We sell garden machines through dealers and want to add a robotic lawn mower for private gardens. Our customers refuse to bury wire, and our charging dock with its small garage is already in production.

1. Volume is 40,000 a year. Factory cost is at most 480 euros without the dock.
2. Cut a lawn of 2,500 m² all over within 24 hours, charging included. Run for 4 hours on a charge on an ordinary lawn.
3. The owner sets the cutting height from a phone, anywhere from 35 to 50 mm.
4. Along a wall, on one side at least, leave a strip of no more than 70 mm uncut.
5. Climb slopes of 40%.
6. Find its way with no wire in the lawn, and see toys and animals before touching them.
7. A bump, a lift, a tilt or a press on a stop control must halt the blades. The machine must pass EN 50636-2-107.
8. It lives outdoors all season and gets hosed down: IP66.
9. To fit the garage, it is at most 670 mm long, 520 mm wide and 300 mm high, with everything on it.
10. It weighs at most 18 kg, and one person carries it with one hand.
11. It drives nose first onto the dock's tongue. The tongue is 50 mm wide, has a contact along each side edge, floats sideways, and has its middle 131 mm above the lawn. It supplies 25.6 V at up to 2.5 A.
12. Blades and battery can be changed from outside, without opening the housing of the electronics.

# The design

**What the lawn asks**

1. **Cutting width: 210 mm at 0.4 m/s.** With 4 hours of mowing and up to 6 of charging, 24 hours hold 12 hours of mowing, so 2,500 m² needs 208 m²/h. With a fifth lost to overlap and turns, that takes a width of 180 mm at 0.4 m/s. I choose 210 mm, which gives 0.21 × 0.4 × 3,600 × 0.8 = 242 m²/h.

2. **Climbing: 4.2 N m per wheel.** At 18 kg on 40%, the slope pulls with 66 N. Grass adds about 16 N at a rolling resistance of 0.1. On a 103 mm wheel radius, shared by two wheels, that is 4.2 N m at 37 rpm.

**Layout**

3. **Two driven rear wheels and two casters.** Driving all four wheels would grip better. But two more motors of 1.82 kg each, less the casters, bring the 16.3 kg machine to about 19.4 kg. That breaks the mass limit and costs two more motors and bridges. The battery lies low between the rear wheels instead, just under axle height, where it loads the driven wheels.

4. **Disc 72 mm right of the middle.** The blade tips reach 177 mm from the centreline and the wheel's cover 234 mm, so 57 mm stays uncut along a wall that the wheel touches. A centred disc would leave 129 mm.

5. **A sealed tub inside a loose shell.** Sealing the outer shell would take a seam past the handle, camera and turret. The tub's lid needs one level, rounded seal of 465 × 260 mm. A 5 mm sponge cord is squeezed to 3.5 mm by twelve screws.

6. **The turret uses the height above the disc.** The lift needs a tower there anyway. The satellite antenna sits above it under plastic, with open sky. A touch foil lines the turret's outer wall, close to the blades. The camera on the nose looks 140 degrees wide.

**Wheels that drive without gears**

7. **Hub motors.** A small 3,000 rpm motor would need about 80:1, with gears that wear and make noise, though it could hold the mower on a slope. The rim is empty, so a 118 × 20 mm stator drives directly. It is rated at 4.5 N m, with a peak of 8. At 2 N m/A and 3.3 ohms, 4.2 N m takes 2.1 A and about 15 V of the 21.6 V.

8. **A fixed axle, 15 mm, in stainless 303.** The tyre's middle lies between two 6002 bearings. A knock of 400 N, five times half the mower's weight, acts 36.5 mm outside the clamp. On the flattened, bored section that is 14.6 N m / 265 mm³ = 55 MPa. The same knock sideways on the tread gives 41 N m, or 155 MPa; 303 yields at 190 or more. A forked steel clamp holds a 12 mm tang against the motor's torque, and the cable leaves through the 8 mm bore.

**Blades that rise with their guard**

9. **Three swinging blades.** A rigid bar would pass a stone's blow to the shaft; these fold back. At 2,800 rpm each 2.6 g blade pulls with about 20 N. The motor's 0.3 N m gives 88 W, and mowing should take about 25 W, still to be tested.

10. **Motor, disc and guard move together.** With the guard's hem fixed at 44 mm, a disc at 35 mm would hang 9 mm below it. So the guard hangs on the motor's cup, with its hem up to 16 mm below the blades at every height. In front the hem opens over about 130 mm to take in standing grass, and a foot could reach the blades there. So ten bars hang from the guard's edge, moulded with it, at most 12 mm apart. They are 9 mm deep, and their fronts stand 14 mm before the blade tips.

11. **Two rods and a screw of 2 mm lead.** The unit travels from 60 down to 30 mm. At most 17 N of weight hangs 64 mm from the screw, so the bushes, 30 mm apart, carry 36 N. With friction of 0.2 in them the screw lifts less than 40 N, against 60 N rated. It locks itself, and a bellows seals the opening.

**Being touched, lifted and stopped**

12. **A bumper with 8 mm of travel.** Each spring has 0.72 N/mm and is squeezed 13 mm at rest, so the pair yields at about 19 N. Hall sensors trip within 3 mm, then three rubber buffers take over. Slotted guides let the band turn when a corner is struck.

13. **Lift, tilt and stop.** The casters drop 8 mm when the nose is lifted, and their magnets report it. The main board senses tilt. A lift by the handle is to show as a sudden tilt while the wheels lose their load. The stop button clears a latch that brakes wheels and blade without the controller.

**Power and cables**

14. **Battery of 21.6 V and 12 Ah.** That is 259 Wh, or 4 hours at 65 W. Mowing should take 56 W. Cells of 2.6 Ah instead of 3.0 would cost less, but their 225 Wh would be gone after 4.0 hours, with nothing left for the drive home. The nose slot narrows from 112 to 60 mm and leads the tongue between two sprung bronze contacts.

15. **Cables.** The blade motor's cable has a loop for the lift. Keys, camera, lights and antenna plug into sealed sockets on the shut lid.

**How it is made at 40,000 a year**

- A 40,000 euro mould costs 1 euro per mower in the first year, so housings are moulded with bosses and ribs in place. Walls are mostly 2.5 to 3 mm, with draft.
- Tub, lid, tray, blade guard and rims: PP-GF30. Outer skins: ASA, for sunlight.
- Motor cup: PBT-GF30, because rod spacing must hold in the damp. Disc and caster arms: PA6-GF30, for toughness.
- Motor drums and covers: die-cast A380. Bearing seats and pilots are turned in one chucking.
- Blades: blanked from 420 stainless, hardened, ground. Clamps and lift bridge: stamped. Blade screws and caster stems: cold-headed.
- Tyres and bellows: pressed EPDM. Gaskets and pad: die-cut foam.
- Bought: motors, battery, bearings, seals, antenna, receiver, computer and camera modules.

**Assembly and service**

1. Build wheels, casters, motor cup, turret, key panel and camera as units.
2. Fit charging socket and bumper to the tub. Stand the rods in it, slide the cup down them, and only then tighten them; one socket is a slot, so the cup sets their spacing.
3. Add bridge, bellows ring, casters, wheels and boards. Close the lid and test for leaks.
4. Add wheel guards, turret, panel, shell and cap.
5. From below, fit guard, skirt, disc, blades and last the battery.

Each blade comes off with one screw. The battery comes down with its tray on four screws, and its plug finds the socket by two pilots. Camera and key box are bonded shut and are replaced whole.

**Check against the brief**

1. Volume: met by the processes chosen: 160 a day leave each housing's mould 3 minutes in one shift, and 3 mm walls take about one. Cost: not costed, and to be priced before release; two driven wheels without gearboxes and moulded-in fixings serve it.
2. Area: about 22 of the 24 hours by calculation, with 6-hour charges; the fifth lost to overlap and turns is a guess, to be tested on a lawn. Run time: 4 hours at 56 W take 224 of the 259 Wh and leave 35 for the drive home; to be tested. Steep lawns will shorten it. At 2.5 A, 12 Ah take 4.8 hours to charge, which leaves 1.2 of the 6 hours for the slow end of the charge and the electronics' share of the current; to be tested too.
3. Cutting height: range met, 30 to 60 mm; the phone's app is still to be written.
4. Edge strip: 57 mm on the right with the wheel touching the wall. That leaves 13 mm for steering; how the mower keeps so close must be worked out and tested.
5. Slope: torque 4.2 of 4.5 N m. At 18 kg that allows a rolling resistance of 0.13; the 0.1 is a guess, to be measured. Grip on wet grass: to be tested.
6. Guidance and obstacles: to be tested.
7. Stops: to be tested. EN 50636-2-107: to be tested, once the wheels have their pawls. A small child's foot, about 50 mm wide, can't pass the 12 mm between the guard's bars, but a toe may reach in. With the blades at 60 mm the bars end 47 mm above the lawn, so a foot may also slide under them, and the bars may flatten grass before it is cut. So both the reach of a foot with its toes and the cut are to be tested.
8. IP66: to be tested.
9. Size: met, 603 × 468 × 269 mm over the camera.
10. Mass: met, 16.3 kg; to be weighed again with the wheels' pawls. Handle strength: to be tested.
11. Dock: width and height met, with a 60 mm throat at 131 mm for the 50 mm tongue. The throat is 19 mm high, so the tongue's thickness must be asked of the buyer; docking to be tested.
12. Blades and battery: met, from below, with one screw per blade and four for the tray.

The main trade-off is that there is no holding brake. With shorted windings the 16.3 kg mower creeps down a 40% slope. Each wheel sees (59 - 15) N × 0.103 m / 2 = 2.3 N m, and 2.3 × 3.3 / 2² = 1.9 rad/s, about 0.2 m/s. The hubs stay free of gears, but a stopped mower must not roll into a child or a pond, and that is not met: before release, each driven wheel needs a pawl that a spring drops into its rim whenever the drive is cut. The pair must still find room beside the tub and in the 1.7 kg left, and may take only a part of the 9 W that the battery has to spare (65 - 56) to be held open. The model lacks the pawls.

design.py (build123d, millimetres) builds the pieces and their assembly, and ends with product, the parts list, where each made piece names the folder of its shop programs. Its other words: bodies: what moves as one, the first standing still; joins: how the copies of a body hold; joints: a tree, each at 0 in the pose drawn; lifted: off the floor for this move; stops: copies that meet at the end of a range; couples: gears, screws, belts and cables; rolls: how it runs on the floor; springs: their two ends; cables: drawn only; order: each copy with the way it comes from, and how far; show: about six seconds of the product at work; along: threaded on before the wire is fixed; slings: cloth or cord fast to two bodies; bends: pressed aside as the other moves; yearly: how many are made in a year; spec: the ratings, loads, sizes and flows of such a product; drives: what moves each axis; unit: two parts of one bought reducer or screw. Part 1 of 4:

FILE: design.py
"""Robotic lawn mower with two hub motors, two casters, an offset blade disc on a motorised lift and a camera on the nose."""

import math
from functools import cache

from build123d import *


# x points forward, y to the left; the origin lies on the lawn under the middle of the rear axle.
WALL = 3
DRAFT = 1
PILOT, CLEAR, BOSS = 3.4, 4.6, 9  # for thread-forming screws 4.2
SMALL_PILOT, SMALL_CLEAR, SMALL_BOSS = 2.3, 3.2, 6.5  # for thread-forming screws 2.9
GLUE_GAP = 0.05  # on the diameter of a glued seat
SIDES = (-1, 1)

# Shell. Each station, from the nose round the left side to the tail: the wall's foot and knee in plan,
# then the shoulder crease, the crest and the lip of the opening, with their heights.
FOOT_Z, KNEE_Z, HEM_Z = 113, 145, 68
STATIONS = [
    ((478, 0), (474, 0), (461, 0, 171), (367, 0, 221), (355, 0, 220)),
    ((475, 56), (471, 55), (458, 54, 171), (366, 41, 221), (354, 39, 220)),
    ((466, 112), (462, 110), (450, 106, 173), (360, 82, 221), (349, 78, 220)),
    ((446, 158), (442, 155), (433, 150, 177), (346, 116, 222), (337, 109, 221)),
    ((412, 190), (409, 186), (403, 179, 182), (324, 141, 223), (317, 132, 222)),
    ((365, 204), (364, 201), (360, 192, 189), (293, 155, 226), (290, 144, 224)),
    ((300, 207), (300, 204.5), (300, 195, 197), (255, 159, 229), (255, 148, 227)),
    ((220, 207), (220, 204.5), (220, 191, 209), (203, 158, 234), (203, 147, 232)),
    ((135, 200), (135, 196), (135, 180, 222), (135, 151, 241), (136, 141, 238)),
    ((55, 182), (55, 177), (55, 163, 233), (58, 138, 249), (60, 129, 246)),
    ((-14, 158), (-13, 154), (-10, 143, 241), (-3, 122, 254), (0, 114, 251)),
    ((-67, 126), (-66, 124), (-60, 117, 246), (-46, 100, 257), (-39, 94, 254)),
    ((-90, 72), (-89, 71), (-83, 68, 249), (-65, 60, 257), (-56, 57, 254)),
    ((-95, 0), (-94, 0), (-89, 0, 250), (-69, 0, 257), (-60, 0, 254)),
]
CROWN = 0.11  # the top's bulge, as a share of its width
ARCH = [(116, HEM_Z), (114, 106), (107, 138), (94, 165), (75, 187), (53, 201), (28, 209), (0, 213), (-27, 217), (-60, 222), (-100, 229)]
LEG_EDGE = [(161, 40), (159, 110), (157, 155), (152, 186), (141, 214), (127, 231), (108, 243), (84, 252), (60, 266)]
NOSE_EDGE = [(290, 36), (291, 110), (292, 160), (293.5, 188), (299, 203), (310, 211), (321, 220), (328, 240), (330, 275)]
WELL = [(-130, 228), (-30, 228), (380, 201)]  # lower edge of the wall round the opening
ARM_POSTS = [(58, -148, 214), (110, -148, 214)]  # the handle's right arm ends at the turret, so a row of screws takes its moment
POSTS = [(84, -147, 214), (84, 147, 214), (350, 147, 189), (350, -147, 189), *ARM_POSTS]  # shell screws
HANDLE_SCREWS = [(-74, 0), (-66, -70), (-66, 70)]
BOSS_DEPTHS = (24, 24, 21, 21, 24, 20, 24, 24, 24)  # of the holes for both
SLOT_Z, SLOT_W, SLOT_H, SLOT_X = 131, 112, 25, 475
THROAT_W, THROAT_H, THROAT_X = 60, 19, 456

# Bumper: its section as (offset from the shell's foot, height), where the groove is full and where it has run out
BUMPER_ENDS = (284, 326)  # right, left
BUMPER_GROOVED = [(-5, 111), (3.5, 111), (6, 108), (7, 91), (5, 84), (1.5, 78.5), (9.5, 77), (9.5, 69.5), (6.5, 69.5), (6.5, 74.5), (-1.5, 76), (-1.5, 79.5), (2.2, 85), (4, 91.5), (3.2, 106.5), (2, 108), (-5, 108)]
BUMPER_PLAIN = [(-5, 111), (3.5, 111), (6, 108), (7, 91), (7, 84), (7, 78.5), (7, 77), (7, 69.5), (4, 69.5), (4, 74.5), (4, 76), (4, 79.5), (4, 85), (4, 91.5), (3.2, 106.5), (2, 108), (-5, 108)]
LIP_STEP_Y, LIP_STEP = 62, 3
BUMPER_GATE = (485.2, 0, 92)  # a pad 0.2 high, on which the sprue is cut off
BUMPER_TRAVEL, GUIDE_Y, GUIDE_Z, GUIDE_X, GUIDE_L = 8, 48, 90, 422, 30  # the travel is what the band stands proud of the shell
GUIDE_SLOT = (7, 6.3)  # wide and high: a knock on a corner turns the bumper instead of jamming it
SPRING_SEAT_X, FEELER_X, FEELER_Y, FEELER_Z, FEELER_MAGNET = 472, 408, 28, 94.5, 10
BUFFER_STOPS, BUFFER_Z = [(453, 0), (402, -165), (402, 165)], 95.5  # the chassis' faces behind the nose and the corners
BUFFER_D, BUFFER_L, BUFFER_STEM, BUFFER_GAP = 12, 12, (5, 6), 3  # the sensors trip within the gap, and the rubber takes the rest of the travel
WING_POST, POST_FOOT_Z = (329, 208.5), 66.5  # the posts that back the bumper's ends and its middle stand out below it

# Turret
TURRET = (226, -92)
TURRET_R, TURRET_TOP, DECK_Z, TURRET_SIDE_Y = 114, 238, 236, -166
CAP_R, CAP_Z, CAP_EDGE, CAP_TOP, CAP_CREST_R, CENTRE_R, CENTRE_Z = 116, 242, 250, 267, 64, 56, 260
CAP_SCREW_R, CAP_SEAT_Z, LIGHT_R, LIGHT_SCREW_R = 45.5, 251, (80, 104), 87
# The light board's room is sealed between a cord in the cap's rim and a gasket on the wall of the antenna's well; rain runs under the cap's centre and out of the well
WELL_R, CAP_CORD, CAP_CORD_GAP, CENTRE_GAP, CENTRE_FOOT = (51.5, 54.5), 3, 2.1, 1, 1.5
WELL_DRAINS, WELL_DRAIN_D, DECK_PORT = (45, 210, 315), 9, (66, 210)  # angles; radius and angle
TURRET_GATEWAY = (160, 18, 14)  # the notch for the leads: angle, width and height
EAR_R, EAR_W, EAR_ANGLES = 122, 16, (0, 90, 180)
SKIRT_X, SKIRT_Z, SKIRT_GROOVES = (163, 283), (65, 113), (79, 87, 96)
SKIRT_SCREW_R, SKIRT_SCREW_ANGLES = 103, (-111, -69)

# Top panel and keys
PANEL_Z, PANEL_TILT, PANEL_WALL = 244, 4, 2.5
PANEL_TAIL = [(18, 117), (-7, 103), (-20, 66), (-24, 0)]
PANEL_HEM = [(-60, 182), (62, 182), (72, 214), (104, 214), (300, 189), (400, 189)]
STOP_AT, STOP_L, STOP_W, STOP_H, STOP_TRAVEL, STOP_STEM_Y = (195, 71), 44, 68, 15, 5, 22
STOP_SLEEVE, STOP_FLARE, STOP_POST = 4, 3, (171, 71)  # short flared guides, in which the button rocks and can't jam, and the post that takes a blow on it
STOP_MAGNET = (8, 6)
KEYS_PLAN, KEYS_R, KEYS_DEPTH = (-66, 134, -130, 48), 44, 4  # from the stop button's middle
KEY_BOARD, KEY_BOARD_Z = [(-7, -11), (19, -11), (19, -35), (92, -35), (92, 35), (19, 35), (19, 11), (-7, 11)], -15
# The sealed box under the key panel, by the middle of its wall; the button's stems pass outside it
KEY_BOX, KEY_BOX_Z, KEY_PORT = [(-11, -13.6), (16, -13.6), (16, -37.6), (100, -37.6), (124, -14), (124, 12), (98, 37.6), (16, 37.6), (16, 13.6), (-11, 13.6)], -19, (107, 12)
KEY_BOARD_SCREWS = [(24, -30), (24, 30), (85, -30), (85, 30)]
KEY_LAMPS = [(42, y) for y in (-15, -5, 5, 15)]
RAIN_PINS = [(119, -4), (119, 6)]

# Camera, from the middle of its foot
CAMERA_X, SEAT_Z, SEAT_L, SEAT_W, SEAT_SCREW = 376, 206, 28, 110, 38
CAMERA_PLAN = [(45, 0), (43.5, 36), (34, 64), (12, 76), (-14, 74), (-33, 58), (-45, 32), (-51, 0)]
CAMERA_LID_PLAN = [(40, 0), (38.5, 34), (30, 59), (10, 70), (-12, 69), (-29, 56), (-37, 30), (-39, 0)]
CAMERA_KEEL = [(-70, 224), (-11, 222.5), (9, 217), (29, 209.5), (60, 205)]
CAMERA_SEAM = [(-70, 247), (-4, 247), (6, 245), (20, 238.5), (30, 236), (60, 236)]
CAMERA_WALL, HOOD_Z, CAMERA_TOP, LENS_Z, PANE_X = 2.5, 258, 269, 238, 34
HOOD_SCREWS, MODULE_SCREWS, MODULE_Z = [(-20, -50), (-20, 50)], [(-26, -26), (-26, 26)], 233

# Drive wheels, along their axis from the tyre's inner face
AXLE_Z, TRACK_IN, TYRE_R, TYRE_W, TREAD_R, TYRE_SIDE_R, LUGS = 103, 177, 103, 50, 97.5, 93, 16
COVER_R, COVER_EDGE, COVER_RISE, COVER_WALL, STAR_DEPTH = 85.5, 50, 10, 2.2, 6
STAR = [(51, 97.5), (75, 103), (78, 114), (76, 124)]  # one arm, as (radius, angle)
RIM_R, RIM_W, RIM_KEYS, TYRE_STRETCH = 91, 44, 8, 1.9
FLANGE_R, FLANGE_Z, BOLT_R, BOLT_ANGLE = 80, (3, 7, 14), 75, 80  # motor flanges
STATOR_D, STATOR_Z, RING_D, RING_Z = 118, (13, 33), 132, (12, 34)
AXLE_D, AXLE_END, AXLE_BORE, AXLE_FLAT, FLAT_END, COLLAR_D, SHOULDER_D = 15, -71, 8, 6, -11, 19, 20
FLAT_START, TANG_W, TANG_END, STATOR_SEAT, WHEEL_LEAD = -62.2, 12, -64.5, (23.5, 31), 5.5  # the clamp lies between the flat's shoulders, and its fork holds the tang
HUB_BEARINGS, HUB_BEARING_D, HUB_BEARING_W, HUB_SEAL_D = (6, 32), 32, 9, 24  # bearings 6002, seal 15x24x5
GUARD_ARC = [(2, 217), (-34, 211.5), (-67, 194.5), (-94, 166), (-111, 130), (-117, 93), (-113, 69)]
GUARD_Y = (156, 168, 217)
GUARD_SCREWS = [(-66, 155), (-44, 155)]

# Chassis
FLOOR_Z, RIM_Z, LID_Z, LID_TOP = 103, 163, 160, 181
SEAL_LINE, SEAL_R, SEAL_CORD, SEAL_GAP = (-64, 401, -130, 130), 34, 5, 3.5  # the lid's groove is 0.4 narrower than the cord, and keeps it when the lid is turned over
FLOOR_PLAN = [(-88, -166), (108, -166), (120, -160), (332, -160), (350, -188), (400, -176), (436, -134), (448, -66), (448, 66), (436, 134), (400, 176), (350, 194), (128, 194), (108, 166), (-88, 166)]
LID_PLAN, LID_R = (-88, 425, -158, 158), 56
LID_SCREW_X, LID_SCREW_Y = (36, 130, 215, 300), 146
LID_SCREWS = [(x, side * LID_SCREW_Y) for x in LID_SCREW_X for side in SIDES] + [(x, side * 70) for x in (-78, 415) for side in SIDES]
TOWER, TOWER_R, TOWER_TOP = (218, -50), 67, 229
CLAMP_X, CLAMP_Y, CLAMP_T, CLAMP_HOLE, CLAMP_DRAW = 14, (121, 157), 4, 5, 0.3
CLAMP_W, FORK_Y, FORK_H, FORK_POCKET = 46, 114.5, 15, (-24, 24, 93, 112)
BATTERY_PLAN, BATTERY_H, TRAY_Z, GASKET_GAP = (-55, 59, -70, 70), 42, 52, 1.4
TRAY_SCREWS = [(x, side * 84) for x in (-36, 40) for side in SIDES]
BAY_RIB_H = 13  # two ribs over the battery keep the floor flat on the tray's gasket against the pad
TRAY_PILOTS, TRAY_PILOT_D, TRAY_PILOT_L = [(-18, -84), (22, 84)], 5.5, 16  # they enter before the battery's plug does
MAIN_BOARD, MAIN_BOARD_Z = (-50, 110, -76, 76), 128
MAIN_SCREWS = [(x, side * 71) for x in (-45, 30, 105) for side in SIDES] + [(91, 0)]
COMPUTER_AT, RECEIVER_AT, MODULE_HOLES, SMALL_BOARD_Z = (180, 76), (290, 76), (58, 49), 114
SENSOR_BOARD, SENSOR_Z = (366, 395.5, -110, 110), 109
SENSOR_SCREWS = [(371, y) for y in (-92, -36, 36, 92)]
WHEEL_PORTS, BATTERY_PORT, CHARGE_PORT, PORT_FLAT = [(38, -104), (38, 104)], (50, 40), (350, 0), 4
CAMERA_PORT, VENT_AT, PORT_D = (CAMERA_X, 0), (20, 0), 10
LID_SOCKETS, SOCKET_D = {"Light": (85, -58), "Aerial": (85, -30), "Keys": (140, 24), "Camera": (380, 75)}, 8
CHARGE_LEADS, TURRET_LEADS = [((0, -2), 2), ((0, 2), 2)], [((-1.4, 0), 3.5), ((2.6, 0), 1.8)]  # place in the grommet, and diameter
SOCKET_BACK, SOCKET_SCREWS, CONTACT_Y = 432, [(440, -14), (440, 14)], 19

# Cutting unit, drawn raised
DISC = (218, -72)
CUT_Z, LIFT, DISC_R, PIVOT_R, BLADES = 60, 30, 86, 78, 3
BLADE_L, BLADE_W, BLADE_T, BLADE_EYE = 35, 18, 0.6, 8.5
CUP_Z, CUP_TOP, CUP_R, CUP_BOSS_R, ROOF_Z = 84, 156, 35, 29, 79
CUFF_R, CUFF_H, CUFF_T, CUFF_STRETCH, BELLOWS_R, BELLOWS_T, FOLDS = 42, 7.5, 3, 0.5, 50, 1.6, 2  # its folds shut 6.4 high, in a room of 9.5
CUFF_SQUEEZE, CUFF_FOOT, BEAD_H, RING_SCREW_R, RING_T, EAR_CLAMP_W = 0.7, 99, 1.5, 60, 2.8, 7
ROD_AT, ROD_D, SLEEVE_Z, LEAD_AT, HOME_AT = [(-40, 50), (40, 50)], 8, (144, 184), (0, 64), (17.5, 58)
ROD_SLOT = 8.6  # the front rod's socket is a slot, so the cup sets the rods' spacing before they are screwed down
BRIDGE_Z, LEAD_FOOT_Z, JOURNAL_D = 168, 112, 4
MOTOR_D, MOTOR_L, MOTOR_BOLT_R, SEAL_SHAFT_D, SHAFT_D, SHAFT_FLAT = 57, 60, 19, 10, 8, 3.5
HUB_D, HUB_Z, HUB_PILOT, HUB_BOLT_R = 32, (67, 70, 79), 14, 11.5
SHROUD_R, SHROUD_FIN = 112, (70, 103, -60)  # the fin on the chassis: from, to and y
SHROUD_HEM = [(60, 52), (131, 52), (150, 44), (186, 44), (187, 45), (259.5, 45), (260, 46.5), (262, 46.5), (262.5, 45), (277, 45), (280, 47), (306, 49), (309, HEM_Z), (400, HEM_Z)]
SHROUD_SLIT_X = 238
SHROUD_BARS, BAR_R, BAR_Z = [7 * k - 31.5 for k in range(10)], (110, 119), 47  # they keep a foot out of the guard's open front: angles, radii and lower end

# Casters
CASTER_X, CASTER_Y, CASTER_R, CASTER_W, CASTER_CAP_R, TRAIL = 416, 110, 40, 28, 31.5, 17
CROWN_Z, TOWER_Z, STEM_D, STEM_Z, CASTER_DROP = (82, 96), (97, 130), 8, (82, 143), 8
STEM_COLLAR = (11, 1.5)
CASTER_CAP_SCREWS, DROP_MAGNET = [(-21, 0), (21, 0)], (18, 27, 6)
ARM_Y, CASTER_BEARINGS, CASTER_SEAT_D, CASTER_STRETCH = 15, (-5, 6), 21.9, 0.75  # bearings 608


def lean(height, degrees=DRAFT):
    return abs(height) * math.tan(math.radians(degrees))


def polar(radius, degrees, centre=(0, 0)):
    return centre[0] + radius * math.cos(math.radians(degrees)), centre[1] + radius * math.sin(math.radians(degrees))


def circle_of(radius, count, start=0, centre=(0, 0)):
    return [polar(radius, start + 360 * k / count, centre) for k in range(count)]


def turned(profile, at=(0, 0)):
    """A solid of revolution about an upright axis, from (radius, height) corners."""
    return Solid.revolve(Face(Wire.make_polygon([(at[0] + r, at[1], z) for r, z in profile])), 360, Axis((*at[:2], 0), (0, 0, 1)))


def peg(at, d, root, tip, draft=DRAFT):
    """A boss or a cored hole of diameter d at its root, which narrows toward its tip."""
    return turned([(0, root), (d / 2, root), (d / 2 - lean(tip - root, draft), tip), (0, tip)], at)


def oblong(x0, x1, y0, y1, r, z=0):
    face = Face.make_rect(x1 - x0, y1 - y0, Plane(((x0 + x1) / 2, (y0 + y1) / 2, z)))
    return face.fillet_2d(r, face.vertices()) if r else face


def pad(x0, x1, y0, y1, r, root, tip, draft=DRAFT):
    """A block with round corners, of the given plan at its root, which narrows toward its tip."""
    s = lean(tip - root, draft)
    if not draft:
        return Solid.extrude(oblong(x0, x1, y0, y1, r, root), (0, 0, tip - root))
    return Solid.make_loft([oblong(x0, x1, y0, y1, r, root).outer_wire(), oblong(x0 + s, x1 - s, y0 + s, y1 - s, r and max(r - s, 0.3), tip).outer_wire()], True)


def across(corners, y0=-300, y1=300):
    """A side profile of (x, z) corners, run across the mower."""
    return Solid.extrude(Face(Wire.make_polygon([(x, y0, z) for x, z in corners])), (0, y1 - y0, 0))


def under(line, lift=0, y0=-300, y1=300):
    """All that lies under a line of (x, z) corners."""
    return across([(line[0][0], -20), *((x, z + lift) for x, z in line), (line[-1][0], -20)], y0, y1)


def loop(points, z, slope=0, like=None, seam=0):
    """A smooth closed outline through the left half's points and their mirror images; it falls along x by slope."""
    from_tail = lambda half: [*half[::-1], *((x, -y) for x, y in half[1:-1])]
    whole = lambda half: from_tail(half)[seam:] + from_tail(half)[:seam]
    row = whole(like or points)
    steps = [math.dist(a, b) / 100 for a, b in zip(row, row[1:] + row[:1])]
    return Wire([Edge.make_spline([(x, y, z - slope * x) for x, y in whole(points)], periodic=True, parameters=[sum(steps[:k]) for k in range(len(steps) + 1)])])


def inset(points, by):
    """The left half of an outline, from nose to tail, moved inward."""
    row = [Vector(points[1][0], -points[1][1]), *(Vector(*p[:2]) for p in points), Vector(points[-2][0], -points[-2][1])]
    ways = [((b - a).normalized() + (c - b).normalized()).normalized() for a, b, c in zip(row, row[1:], row[2:])]
    return [(p.X - by * t.Y, p.Y + by * t.X) for p, t in zip(row[1:], ways)]


def drum(points, levels, slope=0, seam=0):
    """A solid through an outline at several (height, inset) levels."""
    return Solid.make_loft([loop(inset(points, by), z, slope, [p[:2] for p in points], seam) for z, by in levels], True)


def grown(plan, by):
    return plan[0] - by, plan[1] + by, plan[2] - by, plan[3] + by


def rib(a, b, thickness, root, tip, draft=0.5):
    """A drafted wall from a to b in plan."""
    place = Location((a[0], a[1], 0), (0, 0, math.degrees(math.atan2(b[1] - a[1], b[0] - a[0]))))
    return pad(0, math.dist(a, b), -thickness / 2, thickness / 2, 0, root, tip, draft).moved(place)


def hoop(inner, outer, root, tip, at=(0, 0), draft=DRAFT):
    """A round wall that thins toward its tip."""
    s = lean(tip - root, draft)
    return turned([(inner, root), (outer, root), (outer - s, tip), (inner + s, tip)], at)


def slab(corners, by, r, root, tip, draft=0):
    """A block on a plan of corners that run anticlockwise, moved outward and rounded, which narrows toward its tip."""
    def outline(out, z):
        row, moved = [Vector(*p) for p in corners], []
        for a, b, c in zip(row[-1:] + row, row, row[1:] + row[:1]):
            m, n = ((q - p).normalized().cross(Vector(0, 0, 1)) for p, q in ((a, b), (b, c)))
            moved.append(b + (m + n) * (out / (1 + m.dot(n))) + Vector(0, 0, z))
        face = Face(Wire.make_polygon(moved))
        return face.fillet_2d(r, face.vertices())
    if not draft:
        return Solid.extrude(outline(by, root), (0, 0, tip - root))
    return Solid.make_loft([outline(by, root).outer_wire(), outline(by - lean(tip - root, draft), tip).outer_wire()], True)


def gusset(a, b, thickness, root, tip, reach):
    """A drafted wall from a to b in plan, whose tip is only reach long."""
    s = thickness / 2 - lean(tip - root, 0.6)
    rings = [oblong(0, math.dist(a, b), -thickness / 2, thickness / 2, 0, root), oblong(thickness / 2 - s, reach, -s, s, 0, tip)]
    return Solid.make_loft([ring.outer_wire() for ring in rings], True).moved(Location((a[0], a[1], 0), (0, 0, math.degrees(math.atan2(b[1] - a[1], b[0] - a[0])))))


def along_x(shape, y, z):
    """Lays a shape that was built along z down along x."""
    return shape.moved(Location((0, y, z), (0, 90, 0)))


def shifted(point, by):
    return point[0] + by[0], point[1] + by[1]


# ---------------------------------------------------------------- shell


def shell_corners(station, side):
    """The corners of the shell's section: foot, knee, shoulder, top of the bulge, crest, lip and the foot of the well."""
    foot, knee, shoulder, crest, lip = Vector(*station[0], FOOT_Z), Vector(*station[1], KNEE_Z), *map(Vector, station[2:])
    span, inward = crest - shoulder, Vector(lip.X - crest.X, lip.Y - crest.Y, 0).normalized()
    bulge = shoulder + span * 0.55 + Vector(0, 0, CROWN * span.length * min(1, 2.4 * span.Z / span.length))
    row = [foot + (foot - knee) * 1.8, knee, shoulder, bulge, crest, lip, Vector(lip.X, lip.Y, 100) + inward * lean(lip.Z - 100, 1.5)]
    return [Vector(p.X, side * p.Y, p.Z) for p in row]


def shell_section(corners, way, wall):
    """One section as runs of points, moved inward by wall, with its creases blended."""
    normals = [(b - a).cross(way[k > 2]).normalized() for k, (a, b) in enumerate(zip(corners, corners[1:]))]
    pairs = zip([normals[0], *normals], [*normals, normals[-1]])
    foot, knee, shoulder, bulge, crest, lip, well = (p + (m + n) * (wall / (1 + m.dot(n))) for p, (m, n) in zip(corners, pairs))
    foot, well = foot - Vector(0, 0, wall), well - Vector(0, 0, wall)
    toward = lambda p, q, far: p + (q - p).normalized() * far
    bow = lambda a, p, b: (a, (a + b + p * 2) / 4, b)
    creases = (foot, knee, shoulder, 4), (knee, shoulder, bulge, 5 - 0.6 * wall), (bulge, crest, lip, 2), (crest, lip, well, 2 - 0.4 * wall)
    blends = [bow(toward(p, a, r), p, toward(p, b, r)) for a, p, b, r in creases]
    return [(foot, blends[0][0]), blends[0], (blends[0][2], blends[1][0]), blends[1], bow(blends[1][2], bulge, blends[2][0]), blends[2], (blends[2][2], blends[3][0]), blends[3], (blends[3][2], well), (well, foot)]


def banded(sections, steps, closed):
    """The faces that run through like sections, one for each run of points."""
    marks = [sum(steps[:k]) for k in range(len(steps) + 1)]
    rail = lambda run, k: Wire([Edge.make_spline([s[run][k] for s in sections], periodic=closed, parameters=marks)])
    return [Shell.make_loft([rail(run, k) for k in range(len(points))], len(points) == 2).face() for run, points in enumerate(sections[0])]


@cache
def shell_loop(wall):
    """The shell's body, all round the opening."""
    order = [(k, -1) for k in range(7, 0, -1)] + [(k, 1) for k in range(14)] + [(k, -1) for k in range(12, 7, -1)]
    rows = [shell_corners(STATIONS[k], side) for k, side in order]
    following = rows[1:] + rows[:1]
    ways = [[((c[i] - b[i]).normalized() + (b[i] - a[i]).normalized()).normalized() for i in (2, 5)] for a, b, c in zip(rows[-1:] + rows, rows, following)]
    steps = [(b[3] - a[3]).length / 100 for a, b in zip(rows, following)]
    return Solid(Shell(banded([shell_section(row, way, wall) for row, way in zip(rows, ways)], steps, True))).fix()


def rolled_end(edge, way, skew, roll, wall):
    """What rounds the shell off where it ends at the turret; way points along x to the metal that stays."""
    line = [Vector(x, 0, z) for x, z in edge]
    steps = [(line[min(k + 1, len(line) - 1)] - line[max(k - 1, 0)]).normalized() for k in range(len(line))]
    sections = []
    for depth, back in ((-8, 1.7), (0, 0.95), (9, 0.45), (22, 0.16), (44, 0.03), (78, 0)):
        moved = [p + Vector(t.Z, 0, -t.X) * way * (back * roll * (0.6 + (p.Z > 140) * (p.Z - 140) / 110) + wall) for p, t in zip(line, steps)]
        laid = lambda x, z: (x, -214 + 0.125 * (z - HEM_Z) + skew * (x - edge[0][0]) + depth + wall, z)
        curve = [laid(p.X, p.Z) for p in moved]
        rest = [curve[-1], laid(curve[-1][0], 300), laid(TURRET[0] - 20 * way, 300), laid(TURRET[0] - 20 * way, curve[0][2]), curve[0]]
        sections.append(Wire([Edge.make_spline(curve, parameters=list(range(len(curve)))), *(Edge.make_line(p, q) for p, q in zip(rest, rest[1:]))]))
    return Solid.make_loft(sections)


@cache
def shell_body(wall):
    """The outside of the shell as a solid, or with wall the room under it."""
    notch = peg(TURRET, 2 * (TURRET_R + 2.4 + wall), 280, 30)
    ends = rolled_end(LEG_EDGE, -1, -0.16, 11, wall), rolled_end(NOSE_EDGE, 1, 0, 7, wall)
    return shell_loop(wall).cut(notch).cut(ends[0]).cut(ends[1])


def shell_hem(lift=0):
    """All that lies under the shell's lower edges: wheel arches, the bumper's room, the well and the room round the turret's foot."""
    curve = [(x + lift, -300, z + lift) for x, z in [(ARCH[0][0] + 0.5, 40), *ARCH[1:]]]
    rest = [curve[-1], (-160, -300, curve[-1][2]), (-160, -300, 0), (curve[0][0], -300, 0), curve[0]]
    arches = Solid.extrude(Face(Wire([Edge.make_spline(curve), *(Edge.make_line(p, q) for p, q in zip(rest, rest[1:]))])), (0, 600, 0))
    left = under([(100, HEM_Z), (BUMPER_ENDS[1] - BUMPER_TRAVEL - 4 - lift, HEM_Z), (BUMPER_ENDS[1] - BUMPER_TRAVEL - 2 - lift, FOOT_Z), (560, FOOT_Z)], lift, 0, 300)
    right = under([(100, HEM_Z), (TURRET[0], HEM_Z), (TURRET[0] + 3, FOOT_Z), (560, FOOT_Z)], lift, -300, 0)
    well = drum([s[3] for s in STATIONS], [(20, -4), (240, 2)]) & under(WELL, lift)
    return [arches, left, right, well, peg(TURRET, 2 * (TURRET_R + 6.5 + lift), 20, 191 + lift, 0.6)]


def funnel(wall=0):
    """The charging slot in the nose, from its mouth back to its throat."""
    flare = (SLOT_W - THROAT_W) / (SLOT_X - THROAT_X), (SLOT_H - THROAT_H) / (SLOT_X - THROAT_X)
    rings = []
    throat = THROAT_X - 0.6 * wall
    for x in (throat, SLOT_X + 8):
        w, h = THROAT_W + flare[0] * (x - throat) + 2.4 * wall, THROAT_H + flare[1] * (x - throat) + 2 * wall
        rings.append(Plane((x, 0, SLOT_Z), (0, 1, 0), (1, 0, 0)) * oblong(-w / 2, w / 2, -h / 2, h / 2, 0.4 * h).outer_wire())
    return Solid.make_loft(rings, True)


def camera_seat(wall=0):
    return pad(CAMERA_X - SEAT_L / 2 - wall, CAMERA_X + SEAT_L / 2 + wall, -SEAT_W / 2 - wall, SEAT_W / 2 + wall, 10 + wall, SEAT_Z - wall, 235, -2)


@cache
def make_shell():
    bosses = [(x, y, z + WALL) for x, y, z in POSTS] + [(x, y, WELL[0][1]) for x, y in HANDLE_SCREWS]
    with BuildPart() as shell:
        add(shell_body(0))
        add(shell_body(WALL), mode=Mode.SUBTRACT)
        for room in shell_hem():
            add(room, mode=Mode.SUBTRACT)
        add((Compound([camera_seat(2.5), *(peg((x, y), BOSS - 0.5, z, 270, -0.5) for x, y, z in bosses)]) & shell_body(WALL / 2)).solids())
        add([peg((x, y), PILOT + 0.1, z, z + depth, 0.5) for (x, y, z), depth in zip(bosses, BOSS_DEPTHS)], mode=Mode.SUBTRACT)
        add([camera_seat(), funnel()], mode=Mode.SUBTRACT)
        with Locations((CAMERA_X, 0, SEAT_Z)):
            Hole(7, 5)
            with GridLocations(0, 2 * SEAT_SCREW, 1, 2):
                Hole(CLEAR / 2, 5)
    return shell.part


def handle_plan(gap):
    """The crescent under the handle."""
    outer = drum([s[2] for s in STATIONS], [(WELL[0][1] - 12, 1.5 + gap), (WELL[0][1] + 12, 1.5 + gap)])
    inner = drum([s[4] for s in STATIONS], [(WELL[0][1] - 20, -gap), (WELL[0][1] + 20, -gap)])
    return outer.cut(inner) & pad(-120, -32 - gap, -150, 150, 0, 200, 260, 0)


@cache
def make_handle_underside():
    z = WELL[0][1]
    with BuildPart() as plate:
        add(handle_plan(1) & pad(-130, 0, -160, 160, 0, z - 2.8, z, 0))
        with Locations([(x, y, z) for x, y in HANDLE_SCREWS]):
            Hole(CLEAR / 2)
    return plate.part


# ---------------------------------------------------------------- bumper and charging socket


def smooth(value, low, high):
    t = min(max((value - low) / (high - low), 0), 1)
    return t * t * (3 - 2 * t)


def bumper_body(grooved, plain, beyond=0):
    """A section run round the nose. It is pulled forward, so it grows taller and wider toward its ends."""
    half = [s[0] for s in STATIONS[:6]] + [(330, 206.5), (280, 208)]
    path = Edge.make_spline([(x, -y) for x, y in half[:0:-1]] + half)
    marks = [k / 60 for k in range(61)]
    inner = [(path @ t, path % t) for t in marks if (path @ t).X > BUMPER_ENDS[(path @ t).Y > 0] + 10]
    ends = [(Vector(x - beyond, side * (206.5 + (330 - x + beyond) * 0.03)), Vector(-side, 0)) for x, side in zip(BUMPER_ENDS, SIDES)]
    stations = [ends[0], *inner, ends[1]]
    sections = []
    for p, t in stations:
        groove, corners = smooth(p.X, 340, 385), []
        for (full, z), (flat, _) in zip(grooved, plain):
            out = flat + (full - flat) * groove - LIP_STEP * (full > 6 and z < 78) * (1 - smooth(abs(p.Y), LIP_STEP_Y - 8, LIP_STEP_Y + 8))
            taper = lean(STATIONS[0][0][0] + 10 - p.X - t.Y * out, 0.6) * ((z > 100) - (z < 78))
            corners.append(Vector(p.X + t.Y * out, p.Y - t.X * out, z + taper))
        sections.append(corners)
    steps = [(b[0] - a[0]).length / 100 for a, b in zip(stations, stations[1:])]
    faces = banded([list(zip(c, c[1:] + c[:1])) for c in sections], steps, False)
    return Solid(Shell([*faces, *(Face(Wire.make_polygon(c)) for c in (sections[0], sections[-1]))])).fix()


BUFFER_SEATS = [(x + BUFFER_GAP + BUFFER_L, y) for x, y in BUFFER_STOPS]


@cache
def make_bumper():
    boss_x, wall_x, seat, floor = GUIDE_X + GUIDE_L, 480.5, (FEELER_MAGNET + GLUE_GAP) / 2, FEELER_X + FEELER_MAGNET
    with BuildPart() as bumper:
        add(bumper_body(BUMPER_GROOVED, BUMPER_PLAIN))
        add(along_x(peg((0, 0), 4, BUMPER_GATE[0] - 1.5, BUMPER_GATE[0], 10), *BUMPER_GATE[1:]))
        for side in SIDES:
            add(along_x(peg((0, 0), 12, wall_x + 0.6, boss_x, 0.6), side * GUIDE_Y, GUIDE_Z))
            add(along_x(rib((0, -8.5), (0, 8.5), 2, wall_x + 0.3, SPRING_SEAT_X), side * GUIDE_Y, GUIDE_Z))
            add(along_x(peg((0, 0), 14.6, wall_x + 1.9, FEELER_X, 0.55), side * FEELER_Y, FEELER_Z))
        for x, y in BUFFER_SEATS:
            add(along_x(peg((0, 0), 10, x, x + 45, -0.55), y, BUFFER_Z) & drum([s[0] for s in STATIONS], [(80, -5), (110, -5)]))
            add(along_x(peg((0, 0), BUFFER_STEM[0], x, x + (28 if y else 13), 0.5), y, BUFFER_Z), mode=Mode.SUBTRACT)
        for side in SIDES:
            insert_hole = turned([(0, boss_x), (3, boss_x), (3, boss_x + 8), (2.8, boss_x + 8), (2.6, wall_x - 1.5), (0, wall_x - 1.5)])
            magnet_hole = turned([(0, FEELER_X), (seat + 0.1, FEELER_X), (seat, floor), (seat - 0.3, floor), (seat - 0.9, wall_x + 0.5), (0, wall_x + 0.5)])
            add([along_x(insert_hole, side * GUIDE_Y, GUIDE_Z), along_x(magnet_hole, side * FEELER_Y, FEELER_Z)], mode=Mode.SUBTRACT)
    return bumper.part


def socket_tunnel(wall):
    w, h = THROAT_W / 2 + 1.2 * wall, THROAT_H / 2 + wall
    return along_x(pad(-h, h, -w, w, 0.8 * h, THROAT_X - 0.6 * wall, SOCKET_BACK + 2 - wall), 0, SLOT_Z)


def behind_nose(gap):
    """The room behind the shell's wall at the slot."""
    rings = [Wire.make_circle(500, Plane((x - WALL - gap - 500, 0, z))) for x, z in ((485.5, 53), (466, 209))]
    return Solid.make_loft(rings, True)


@cache
def make_charging_socket():
    with BuildPart() as socket:
        add([funnel(2), socket_tunnel(2)])
        add(behind_nose(0.7), mode=Mode.INTERSECT)
        add([peg(at, BOSS - 0.5, SLOT_Z - THROAT_H / 2 - 0.5, FLOOR_Z + WALL) for at in SOCKET_SCREWS])
        add([along_x(peg((0, 0), SMALL_BOSS, SOCKET_BACK + 1, SOCKET_BACK - 10), side * CONTACT_Y, SLOT_Z) for side in SIDES])
        add([funnel(), socket_tunnel(0)], mode=Mode.SUBTRACT)
        add([peg(at, PILOT + 0.1, FLOOR_Z + WALL, FLOOR_Z + WALL + 13.8, 0.5) for at in SOCKET_SCREWS], mode=Mode.SUBTRACT)
        add([along_x(peg((0, 0), SMALL_PILOT + 0.1, SOCKET_BACK + 2, SOCKET_BACK - 8.3, 0.5), side * CONTACT_Y, SLOT_Z) for side in SIDES], mode=Mode.SUBTRACT)
        add(along_x(peg((0, 0), 6, SOCKET_BACK + 3, SOCKET_BACK - 1), 0, SLOT_Z), mode=Mode.SUBTRACT)
    return socket.part


# The leaves press with 3.5 N on the dock's tongue, which is 50 wide and floats sideways; their tips flare to lead it in
CONTACT_T, CONTACT_W, CONTACT_R, CONTACT_FOOT = 0.4, 9, 1.5, (-6, 5.5)
CONTACT_LEGS = [(98, 13), (-45, 5)]  # a bend's angle, and the length after it


@cache
def make_charging_contact():
    with BuildPart() as contact:
        with BuildSketch(Plane.XZ):
            with BuildLine():
                leg = Line(*((x, CONTACT_T / 2) for x in CONTACT_FOOT))
                for angle, length in CONTACT_LEGS:
                    bend = JernArc(leg @ 1, leg % 1, CONTACT_R + CONTACT_T / 2, angle)
                    leg = Line(bend @ 1, bend @ 1 + (bend % 1) * length)
            trace(line_width=CONTACT_T)
        extrude(amount=CONTACT_W / 2, both=True)
        with Locations((0, 0, CONTACT_T)):
            Hole(SMALL_CLEAR / 2, 1)
    return contact.part


# ---------------------------------------------------------------- turret, built about its own axis


LIGHT_SCREWS, CAP_SCREWS = circle_of(LIGHT_SCREW_R, 6, 15), circle_of(CAP_SCREW_R, 3, 130)
CAP_WALL, GASKET_T, WELL_GASKET = 2.5, 2, (WELL_R[0] - 1, WELL_R[1] + 0.5)


def turret_body(wall):
    r = TURRET_R - wall
    return turned([(0, 50 - wall), (r + lean(TURRET_TOP - 50 + wall, 0.55), 50 - wall), (r + lean(TURRET_TOP - DECK_Z + wall, 0.55), DECK_Z - wall), (0, DECK_Z - wall)])


def turret_hem(lift=0):
    """What lies under the turret: it stands on the lid, and reaches down outside it."""
    edge = TURRET_SIDE_Y - TURRET[1]
    corners = [(-200, 0), (-200, HEM_Z + lift), (edge - 4 - lift, HEM_Z + lift), (edge - lift, LID_TOP + lift), (200, LID_TOP + lift), (200, 0)]
    angle, width, height = TURRET_GATEWAY
    gateway = pad(TURRET_R - 8, TURRET_R + 8, -width / 2 - lift, width / 2 + lift, 0, LID_TOP - 1, LID_TOP + height + lift, 5).rotate(Axis.Z, angle)
    return Solid.extrude(Face(Wire.make_polygon([(-200, y, z) for y, z in corners])), (400, 0, 0)).fuse(gateway)


@cache
def make_turret():
    ears, posts = [polar(EAR_R, a) for a in EAR_ANGLES], CAP_SCREWS
    with BuildPart() as turret:
        add([turret_body(0), hoop(TURRET_R - 2.5, TURRET_R + lean(2, 0.55), DECK_Z, TURRET_TOP, draft=0.55)])
        add([pad(TURRET_R - 1.5, EAR_R + 6, -EAR_W / 2, EAR_W / 2, 2, LID_TOP, LID_TOP + WALL).rotate(Axis.Z, a) for a in EAR_ANGLES])
        add([turret_body(WALL), turret_hem()], mode=Mode.SUBTRACT)
        add([peg(at, BOSS - 0.5, DECK_Z - 1, CAP_SEAT_Z) for at in posts] + [hoop(*WELL_R, DECK_Z, CAP_SEAT_Z - GASKET_GAP, draft=0.55)])
        add([peg(at, SMALL_BOSS, DECK_Z - 1, DECK_Z + 7) for at in LIGHT_SCREWS])
        add([peg(at, PILOT + 0.1, CAP_SEAT_Z, DECK_Z - 0.5, 0.5) for at in posts], mode=Mode.SUBTRACT)
        add([peg(at, SMALL_PILOT + 0.1, DECK_Z + 7, DECK_Z - 1.5, 0.5) for at in LIGHT_SCREWS], mode=Mode.SUBTRACT)
        with Locations([(x, y, LID_TOP + WALL) for x, y in ears]):
            Hole(CLEAR / 2, 4)
        with Locations((*polar(*DECK_PORT), DECK_Z)):
            Hole(PORT_D / 2, 4)
        with Locations([(*polar(CAP_SCREW_R, a), DECK_Z) for a in WELL_DRAINS]):
            Hole(WELL_DRAIN_D / 2, 4)
    return turret.part


@cache
def make_well_gasket():
    with BuildPart() as gasket:
        add(hoop(*WELL_GASKET, 0, GASKET_T, draft=0))
    return gasket.part


CAP_CORD_R = CAP_R - CAP_WALL - CAP_CORD_GAP / 2


@cache
def make_light_ring():
    r, spigot = TURRET_R, CAP_CORD_R - CAP_CORD_GAP / 2
    with BuildPart() as ring:
        add(turned([(r + 0.6, TURRET_TOP), (r + 0.5, CAP_Z), (spigot, CAP_Z), (spigot - 0.1, CAP_Z + 5), (spigot - 2.2, CAP_Z + 5), (spigot - 2.4, CAP_Z - 1), (spigot - 3.1, CAP_Z - 2),
                    (r - 5.8, TURRET_TOP - 1.5), (r - 2.8, TURRET_TOP - 1.5), (r - 2.75, TURRET_TOP)]))
    return ring.part


@cache
def make_cap_ring():
    t, seat, rim, shelf = CAP_WALL, CENTRE_Z - CAP_WALL - CENTRE_FOOT, CENTRE_R - 0.4 + CENTRE_GAP, CAP_SCREW_R - 5.5
    with BuildPart() as cap:
        with BuildSketch(Plane.XZ):
            with BuildLine():
                Polyline((CAP_R - 2, CAP_EDGE + 1), (CAP_R - 0.2, CAP_EDGE - 0.8), (CAP_R, CAP_Z), (CAP_R - t + 0.5, CAP_Z), (CAP_R - t, CAP_Z + 0.8), (CAP_R - t - 0.2, CAP_EDGE - 1.6))
                RadiusArc((CAP_R - t - 0.2, CAP_EDGE - 1.6), (CAP_CREST_R, CAP_TOP - t), -400)
                Polyline((CAP_CREST_R, CAP_TOP - t), (rim + 2.4, CENTRE_Z - 0.5), (rim + 2.2, seat - 2.2), (CENTRE_R - 0.6, seat - 2.2), (CENTRE_R - 0.7, CAP_SEAT_Z), (shelf, CAP_SEAT_Z),
                         (shelf, CAP_SEAT_Z + t), (CENTRE_R - 3.6, CAP_SEAT_Z + t), (CENTRE_R - 3.5, seat), (rim, seat), (rim + 0.1, CENTRE_Z + 0.5), (CAP_CREST_R - 1.5, CAP_TOP), (CAP_CREST_R + 1, CAP_TOP))
                RadiusArc((CAP_CREST_R + 1, CAP_TOP), (CAP_R - 2, CAP_EDGE + 1), 400)
            make_face()
        revolve(axis=Axis.Z)
        with Locations([(x, y, CAP_SEAT_Z + t) for x, y in CAP_SCREWS]):
            Hole(CLEAR / 2, 3)
    return cap.part


def cap_badge(wall):
    return pad(-13 + wall, 13 - wall, -32 + wall, 32 - wall, 10 - wall, CENTRE_Z - 0.5 - 1.2 * wall, CENTRE_Z + 5 - wall, 30)


@cache
def make_cap_centre():
    with BuildPart() as centre:
        add([peg((0, 0), 2 * CENTRE_R - 0.8, CENTRE_Z - 2.5, CENTRE_Z, 2), cap_badge(0)])
        add(cap_badge(2.2), mode=Mode.SUBTRACT)
        with BuildSketch(Plane.XY.offset(CENTRE_Z - CAP_WALL)):
            with PolarLocations(0, 6):
                SlotArc(Edge.make_circle(CENTRE_R - 2, start_angle=-20, end_angle=20), 2.6)
        extrude(amount=-CENTRE_FOOT)
    return centre.part


SKIRT_R = TURRET_R + 2.3


@cache
def make_skirt():
    (low, high), r, t = SKIRT_Z, SKIRT_R, 3.1
    grooves = [corner for z in SKIRT_GROOVES for corner in ((r + t, z - 1.6), (r + t - 1.4, z - 0.6), (r + t - 1.4, z + 0.6), (r + t, z + 1.6))]
    with BuildPart() as skirt:
        add(turned([(r - 19, low), (r + t - 2, low), (r + t, low + 2), *grooves, (r + t, high - 1.5), (r + t - 1.2, high), (r + 0.5, high), (r, HEM_Z), (r - 19, HEM_Z)]))
        add(pad(SKIRT_X[0] - TURRET[0], SKIRT_X[1] - TURRET[0], -200, -40, 0, low, high + 1), mode=Mode.INTERSECT)
        add(peg(shifted(DISC, (-TURRET[0], -TURRET[1])), 2 * SHROUD_R + 5.4, low, HEM_Z, 0), mode=Mode.SUBTRACT)
        with Locations([(*polar(SKIRT_SCREW_R, a), HEM_Z) for a in SKIRT_SCREW_ANGLES]):
            Hole(CLEAR / 2, 4)
    return skirt.part


# ---------------------------------------------------------------- top panel, keys and stop button

PANEL_SLOPE = math.tan(math.radians(PANEL_TILT))
KEYS = Location((*STOP_AT, PANEL_Z - KEYS_DEPTH - PANEL_SLOPE * STOP_AT[0]), (0, PANEL_TILT, 0))


def panel_body(wall):
    plan = inset([s[4] for s in STATIONS], 1.7)[:10] + PANEL_TAIL
    levels = [(PANEL_Z - 80 - wall, wall - lean(77)), (PANEL_Z - 3 - 0.4 * wall, wall), (PANEL_Z - wall, 3 + 0.4 * wall)]
    return drum(plan, levels, PANEL_SLOPE, seam=20)  # the seam falls in the turret's notch


def keys_recess(wall):
    return pad(*grown(KEYS_PLAN, 0.3 + 0.5 * wall), KEYS_R + 0.3 + 0.5 * wall, -PANEL_WALL - wall, KEYS_DEPTH + 1 - 0.8 * wall, -32).moved(KEYS)


def turret_notch():
    r = TURRET_R + 1.2
    return Solid.make_cone(r, r + lean(80, 0.55), 80, Plane((*TURRET, 175), (0, -1, 0), (0, 0, 1)))


def panel_tabs():
    return [rib((x, y + math.copysign(7, y)), (x, y - math.copysign(16.5, y)), 16, z, z + WALL, DRAFT) for x, y, z in POSTS[:2]] + [rib((355, 152), (323.6, 120.6), 16, POSTS[2][2], POSTS[2][2] + WALL, DRAFT)]


SPIGOT_D, SPIGOT_SLOT = 7, 8.8  # two spigots on the lid's left posts set the panel, one in a hole and one in a slot


def boss_socket(at, z):
    """A flared ring that leads a boss of the shell onto its seat."""
    r = BOSS / 2
    return turned([(r, z - 0.5), (r + 2.4, z - 0.5), (r + 2.3, z + 3), (r + 1, z + 3), (r, z + 1)], at)


@cache
def make_top_panel():
    with BuildPart() as panel:
        add([panel_body(0), *(tab.fuse(boss_socket((x, y), z + WALL)).cut(peg((x, y), SPIGOT_D + 0.4, z, z + WALL, 0)) for tab, (x, y, z) in zip(panel_tabs(), POSTS))])
        with BuildSketch(Plane(POSTS[2])):
            SlotOverall(SPIGOT_SLOT, SPIGOT_D + 0.4)
        extrude(amount=WALL, mode=Mode.SUBTRACT)
        add([panel_body(PANEL_WALL), under(PANEL_HEM)], mode=Mode.SUBTRACT)
        add(keys_recess(PANEL_WALL))
        add(keys_recess(0), mode=Mode.SUBTRACT)
        add(pad(*grown(KEYS_PLAN, -6), KEYS_R - 6, -9, 2, 0).moved(KEYS), mode=Mode.SUBTRACT)
        add(turret_notch(), mode=Mode.SUBTRACT)
    return panel.part


STOP_STEMS = [(0, side * STOP_STEM_Y) for side in SIDES]
STOP_CEILING, STOP_STEM_END, STOP_MAGNET_Z, STOP_WELL = STOP_H - 2, -5.5, -2.5, (13, -8.2)


@cache
def make_key_panel():
    t, (well, floor) = PANEL_WALL, STOP_WELL
    collar = (-STOP_L / 2 + 3, STOP_L / 2 - 3, -STOP_W / 2 + 3, STOP_W / 2 - 3)
    with BuildPart() as plate:
        add(pad(*KEYS_PLAN, KEYS_R, -t, 0, 0))
        add(peg(shifted(TURRET, (-STOP_AT[0], -STOP_AT[1])), 2 * (TURRET_R + 1.2), -5, 5, 0), mode=Mode.SUBTRACT)
        add(pad(*collar, 7, 0, STOP_TRAVEL + 1).cut(pad(*grown(collar, -1.6), 5.4, 0, STOP_TRAVEL + 2, -DRAFT)))
        add(slab(KEY_BOX, 1.1, 3, -t, KEY_BOX_Z, 0.55).cut(slab(KEY_BOX, -1.1, 3, -t, KEY_BOX_Z, -0.55)))
        add([peg(at, 10.5, -1, STOP_STEM_END) for at in STOP_STEMS] + [peg(at, 10.4, 0, STOP_SLEEVE) for at in STOP_STEMS] + [peg((0, 0), well + 3.6, -1, floor - 1.8)])
        add([peg(at, SMALL_BOSS, -1, KEY_BOARD_Z + 1.6) for at in KEY_BOARD_SCREWS])
        add([peg(at, SMALL_PILOT + 0.1, KEY_BOARD_Z + 1.6, -t, 0.5) for at in KEY_BOARD_SCREWS] + [peg((0, 0), well, 0, floor)], mode=Mode.SUBTRACT)
        add([peg(at, 7, -t / 2, end, -STOP_FLARE) for at in STOP_STEMS for end in (STOP_SLEEVE, STOP_STEM_END)], mode=Mode.SUBTRACT)
        with Locations(RAIN_PINS + KEY_LAMPS):
            Hole((3 + GLUE_GAP) / 2, 4)
        add(pad(99, 102, -20, -6, 1, -4, 1, 0), mode=Mode.SUBTRACT)
    return plate.part

@cache
def make_key_cover():
    with BuildPart() as cover:
        add(slab(KEY_BOX, 1.1, 3, KEY_BOX_Z - PANEL_WALL, KEY_BOX_Z))
        add(slab(KEY_BOX, -1.2, 3, KEY_BOX_Z, KEY_BOX_Z + 1.2).cut(slab(KEY_BOX, -2.6, 3, KEY_BOX_Z, KEY_BOX_Z + 1.2)))
        with Locations((*KEY_PORT, KEY_BOX_Z)):
            Hole(PORT_D / 2, 3)
    return cover.part


def stop_body(wall):
    plan, r = grown((-STOP_L / 2, STOP_L / 2, -STOP_W / 2, STOP_W / 2), -wall), 10 - wall
    levels = [(STOP_TRAVEL - wall, 0), (STOP_H - 3.5 - 0.4 * wall, 0.2), (STOP_H - wall, 3.7 - 0.6 * wall)]
    return Solid.make_loft([oblong(*grown(plan, -by), r - by, z).outer_wire() for z, by in levels], True)


@cache
def make_stop_button():
    seat, top = (STOP_MAGNET[0] + GLUE_GAP) / 2, STOP_MAGNET_Z + STOP_MAGNET[1]
    with BuildPart() as button:
        add(stop_body(0))
        add(stop_body(2), mode=Mode.SUBTRACT)
        add([peg(at, 6.7, STOP_CEILING + 0.5, STOP_STEM_END, 0.5) for at in STOP_STEMS] + [peg((0, 0), STOP_MAGNET[0] + 3.6, STOP_CEILING + 0.5, STOP_MAGNET_Z, 0.6)])
        add([peg(at, SMALL_PILOT + 0.15, STOP_STEM_END, STOP_CEILING - 1, 0.5) for at in STOP_STEMS], mode=Mode.SUBTRACT)
        add(turned([(0, STOP_MAGNET_Z), (seat + 0.06, STOP_MAGNET_Z), (seat, top), (seat - 0.4, top), (seat - 0.6, STOP_CEILING), (0, STOP_CEILING)]), mode=Mode.SUBTRACT)
    return button.part


# ---------------------------------------------------------------- camera


def camera_body(wall, upper):
    """Both cases are widest at their seam."""
    levels = [(230 - wall, wall), (HOOD_Z - 1.2 - 0.8 * wall, wall + 0.5), (HOOD_Z - wall, wall + 1.7 - 0.3 * wall)] if upper else [(200, wall + 0.7), (262 + wall, wall - 0.4)]
    return drum(CAMERA_PLAN, levels)


def camera_seam(lift=0, reach=60):
    brow = [(-48 - lift, 230), (48 + lift, 230), (47 + lift, 237 + lift), (36 + lift, 252 + lift), (32, 253.5 + lift), (-32, 253.5 + lift), (-36 - lift, 252 + lift), (-47 - lift, 237 + lift)]
    line = [(-reach - 10, CAMERA_SEAM[0][1]), *CAMERA_SEAM[1:-1], (reach, CAMERA_SEAM[-1][1])]
    return under(line, lift).fuse(Solid.extrude(Face(Wire.make_polygon([(31, y, z) for y, z in brow])), (reach - 31, 0, 0)))


def camera_foot(wall):
    return pad(*grown((-SEAT_L / 2, SEAT_L / 2, -SEAT_W / 2, SEAT_W / 2), -0.3 - wall), 9.7 - wall, SEAT_Z + wall, 225 + 1.5 * wall, -1.5)


def camera_room(wall):
    return camera_body(wall, False).cut(under(CAMERA_KEEL, wall)).fuse(camera_foot(wall))


def camera_funnel(wall=0, back=PANE_X):
    """The trapezoid funnel in front of the lens."""
    rings = []
    for x in (back, 48):
        k = (x - PANE_X) / 11
        low, high, wide, narrow = 230 - 8 * k - 1.25 * wall, 246 + 4.5 * k + 1.1 * wall, 25 + 19 * k + 2.2 * wall, 19 + 12 * k + 2 * wall
        face = Face(Wire.make_polygon([(x, -wide, low), (x, wide, low), (x, narrow, high), (x, -narrow, high)]))
        rings.append(face.fillet_2d(3 + 2 * k + wall, face.vertices()).outer_wire())
    return Solid.make_loft(rings, True)


@cache
def make_camera_base():
    screws = [(0, side * SEAT_SCREW) for side in SIDES]
    front = loop(inset(CAMERA_PLAN, 0.6), 0, like=CAMERA_PLAN).edge()
    with BuildPart() as base:
        add(camera_room(0) & camera_seam())
        add(camera_room(CAMERA_WALL), mode=Mode.SUBTRACT)
        add([peg(at, BOSS - 0.5, SEAT_Z + 1, SEAT_Z + 17) for at in screws])
        add([peg(at, BOSS - 0.5, 224, HOOD_Z - CAMERA_WALL, 0.5) for at in HOOD_SCREWS] + [peg(at, SMALL_BOSS, 224, MODULE_Z) for at in MODULE_SCREWS])
        add([peg(at, PILOT + 0.1, SEAT_Z, SEAT_Z + 15, 0.5) for at in screws] + [peg((0, 0), PORT_D, SEAT_Z - 1, SEAT_Z + 4, 0)], mode=Mode.SUBTRACT)
        add([peg(at, PILOT + 0.2, HOOD_Z - CAMERA_WALL, 226, 0.5) for at in HOOD_SCREWS] + [peg(at, SMALL_PILOT + 0.1, MODULE_Z, 224.5, 0.5) for at in MODULE_SCREWS], mode=Mode.SUBTRACT)
        add(camera_funnel(), mode=Mode.SUBTRACT)
        for k in range(-10, 11):
            at = front @ (0.5 + k * 5.8 / front.length)
            top = CAMERA_KEEL[3][1] - (at.X - CAMERA_KEEL[3][0]) * 0.145 + 3
            add(peg((at.X, at.Y), 3.3, 203, top, 2), mode=Mode.SUBTRACT)
    return base.part


@cache
def make_camera_bezel():
    with BuildPart() as bezel:
        add(camera_funnel(1.5, PANE_X + 0.01) & camera_body(CAMERA_WALL, False))
        add(camera_funnel(0, PANE_X - 1), mode=Mode.SUBTRACT)
    return bezel.part


@cache
def make_camera_hood():
    with BuildPart() as hood:
        add(camera_body(0, True))
        add([camera_body(CAMERA_WALL, True), camera_seam()], mode=Mode.SUBTRACT)
        with Locations([(x, y, HOOD_Z) for x, y in HOOD_SCREWS]):
            Hole(CLEAR / 2, 3)
    return hood.part


def camera_dome(wall):
    rim = drum(CAMERA_LID_PLAN, [(HOOD_Z - wall, wall), (HOOD_Z + 2.5 - 0.5 * wall, wall + 0.1)])
    top = [(x * (0.45 - 0.01 * wall), y * (0.66 - 0.01 * wall)) for x, y in CAMERA_LID_PLAN]
    low = inset(CAMERA_LID_PLAN, wall + 0.1)
    mid = [((a + c) / 2, (b + d) / 2) for (a, b), (c, d) in zip(low, top)]
    rings = [loop(points, z, like=CAMERA_LID_PLAN) for points, z in ((low, HOOD_Z + 2.5 - 0.5 * wall), (mid, CAMERA_TOP - 3.2 - wall), (top, CAMERA_TOP - wall))]
    return rim.fuse(Solid.make_loft(rings))


@cache
def make_camera_lid():
    with BuildPart() as lid:
        add(camera_dome(0))
        add(camera_dome(2), mode=Mode.SUBTRACT)
        with BuildSketch(Plane.XY.offset(CAMERA_TOP)):
            SlotOverall(76, 24, rotation=90)
            SlotOverall(73, 21, rotation=90, mode=Mode.SUBTRACT)
        extrude(amount=-0.7, mode=Mode.SUBTRACT)
    return lid.part


# ---------------------------------------------------------------- drive wheels, built about their axis


def rim_key(play=0, root=1.5):
    return rib((RIM_R - root, 0), (RIM_R + 2.2 + play, 0), 3.2 + 2 * play, 0, RIM_W - 4 + play)


@cache
def make_tyre():
    bore, step = RIM_R - TYRE_STRETCH, COVER_EDGE - 3.5
    with BuildPart() as tyre:
        add(turned([(RIM_R, 0), (TYRE_SIDE_R + 0.5, 0), (TREAD_R, 12), (TREAD_R, TYRE_W - 12), (TYRE_SIDE_R, TYRE_W - 0.8), (TYRE_SIDE_R - 1, TYRE_W), (COVER_R + 0.4, TYRE_W),
                    (COVER_R + 0.3, step), (COVER_R - 3, step), (COVER_R - 3, RIM_W), (bore - lean(RIM_W, 0.5), RIM_W), (bore, 2)]))
        for start, turn, low, high in ((0, 0, TYRE_W / 2 - 1, TYRE_W - 0.8), (1, 180 / LUGS, 0, TYRE_W / 2 + 1)):
            with BuildSketch(Plane.XY.offset(low)):
                with BuildSketch(mode=Mode.PRIVATE) as lug:
                    Polygon((TYRE_SIDE_R - 1.2, -6), (TYRE_R, -3), (TYRE_R, 3), (TYRE_SIDE_R - 1.2, 6), align=None)
                    fillet(lug.vertices().group_by(Axis.X)[-1], 1.8)
                with PolarLocations(0, LUGS, turn):
                    add(lug.sketch)
            extrude(amount=high - low)
        with PolarLocations(0, RIM_KEYS):
            add(rim_key(0.05, 4), mode=Mode.SUBTRACT)
    return tyre.part


RIM_WEB = (FLANGE_Z[2], FLANGE_Z[2] + 3.5)
DRUM_R = RING_D / 2 + 3.5


@cache
def make_rim():
    (low, high), inner = RIM_WEB, RIM_R - 3.6
    with BuildPart() as rim:
        add(turned([(RIM_R, 0), (RIM_R - lean(RIM_W, 0.5), RIM_W), (inner + 0.4, RIM_W), (inner, high), (DRUM_R + 0.9, high), (DRUM_R + 0.8, low), (inner, low), (inner + 0.3, 0)]))
        with PolarLocations(0, RIM_KEYS):
            add(rim_key())
        with Locations([(x, y, high) for x, y in circle_of(BOLT_R, 5, BOLT_ANGLE)]):
            Hole(CLEAR / 2, 4)
    return rim.part


def cover_dome(sunk, radius=COVER_R + 4):
    """What lies under the wheel cover's dome, lowered by sunk."""
    height = lambda r: COVER_EDGE + COVER_RISE * (1 - (r / COVER_R) ** 2) - sunk
    arc = Edge.make_three_point_arc(*((r, 0, height(r)) for r in (0, radius / 2, radius)))
    rest = [(radius, 0, height(radius)), (radius + 0.3, 0, 30 - sunk), (0, 0, 30 - sunk), (0, 0, height(0))]
    return Solid.revolve(Face(Wire([arc, *(Edge.make_line(p, q) for p, q in zip(rest, rest[1:]))])), 360, Axis.Z)


def cover_star(wall):
    """The five-armed recess, with the round hub that stands in it."""
    corners = [Vector(*polar(r, a + 72 * k)) for k in range(5) for r, a in STAR]
    rings = []
    for z, by in ((43, 8), (61, -4.5)):
        moved = []
        for a, b, c in zip(corners[-1:] + corners, corners, corners[1:] + corners[:1]):
            m, n = ((q - p).normalized().cross(Vector(0, 0, -1)) for p, q in ((a, b), (b, c)))
            moved.append(b + (m + n) * ((by - 1.25 * wall) / (1 + m.dot(n))) + Vector(0, 0, z))
        face = Face(Wire.make_polygon(moved))
        rings.append(face.fillet_2d(2.5, face.vertices()).outer_wire())
    hub = turned([(0, 40), (29 - wall, 40), (28 - wall, 52.5 - wall), (24.5 - 0.5 * wall, 57 - wall), (0, 57 - wall)])
    return Solid.make_loft(rings, True).cut(cover_dome(STAR_DEPTH + wall).fuse(hub))


def cover_body(wall):
    return cover_dome(wall, COVER_R - 0.3 - wall).cut(cover_star(wall))
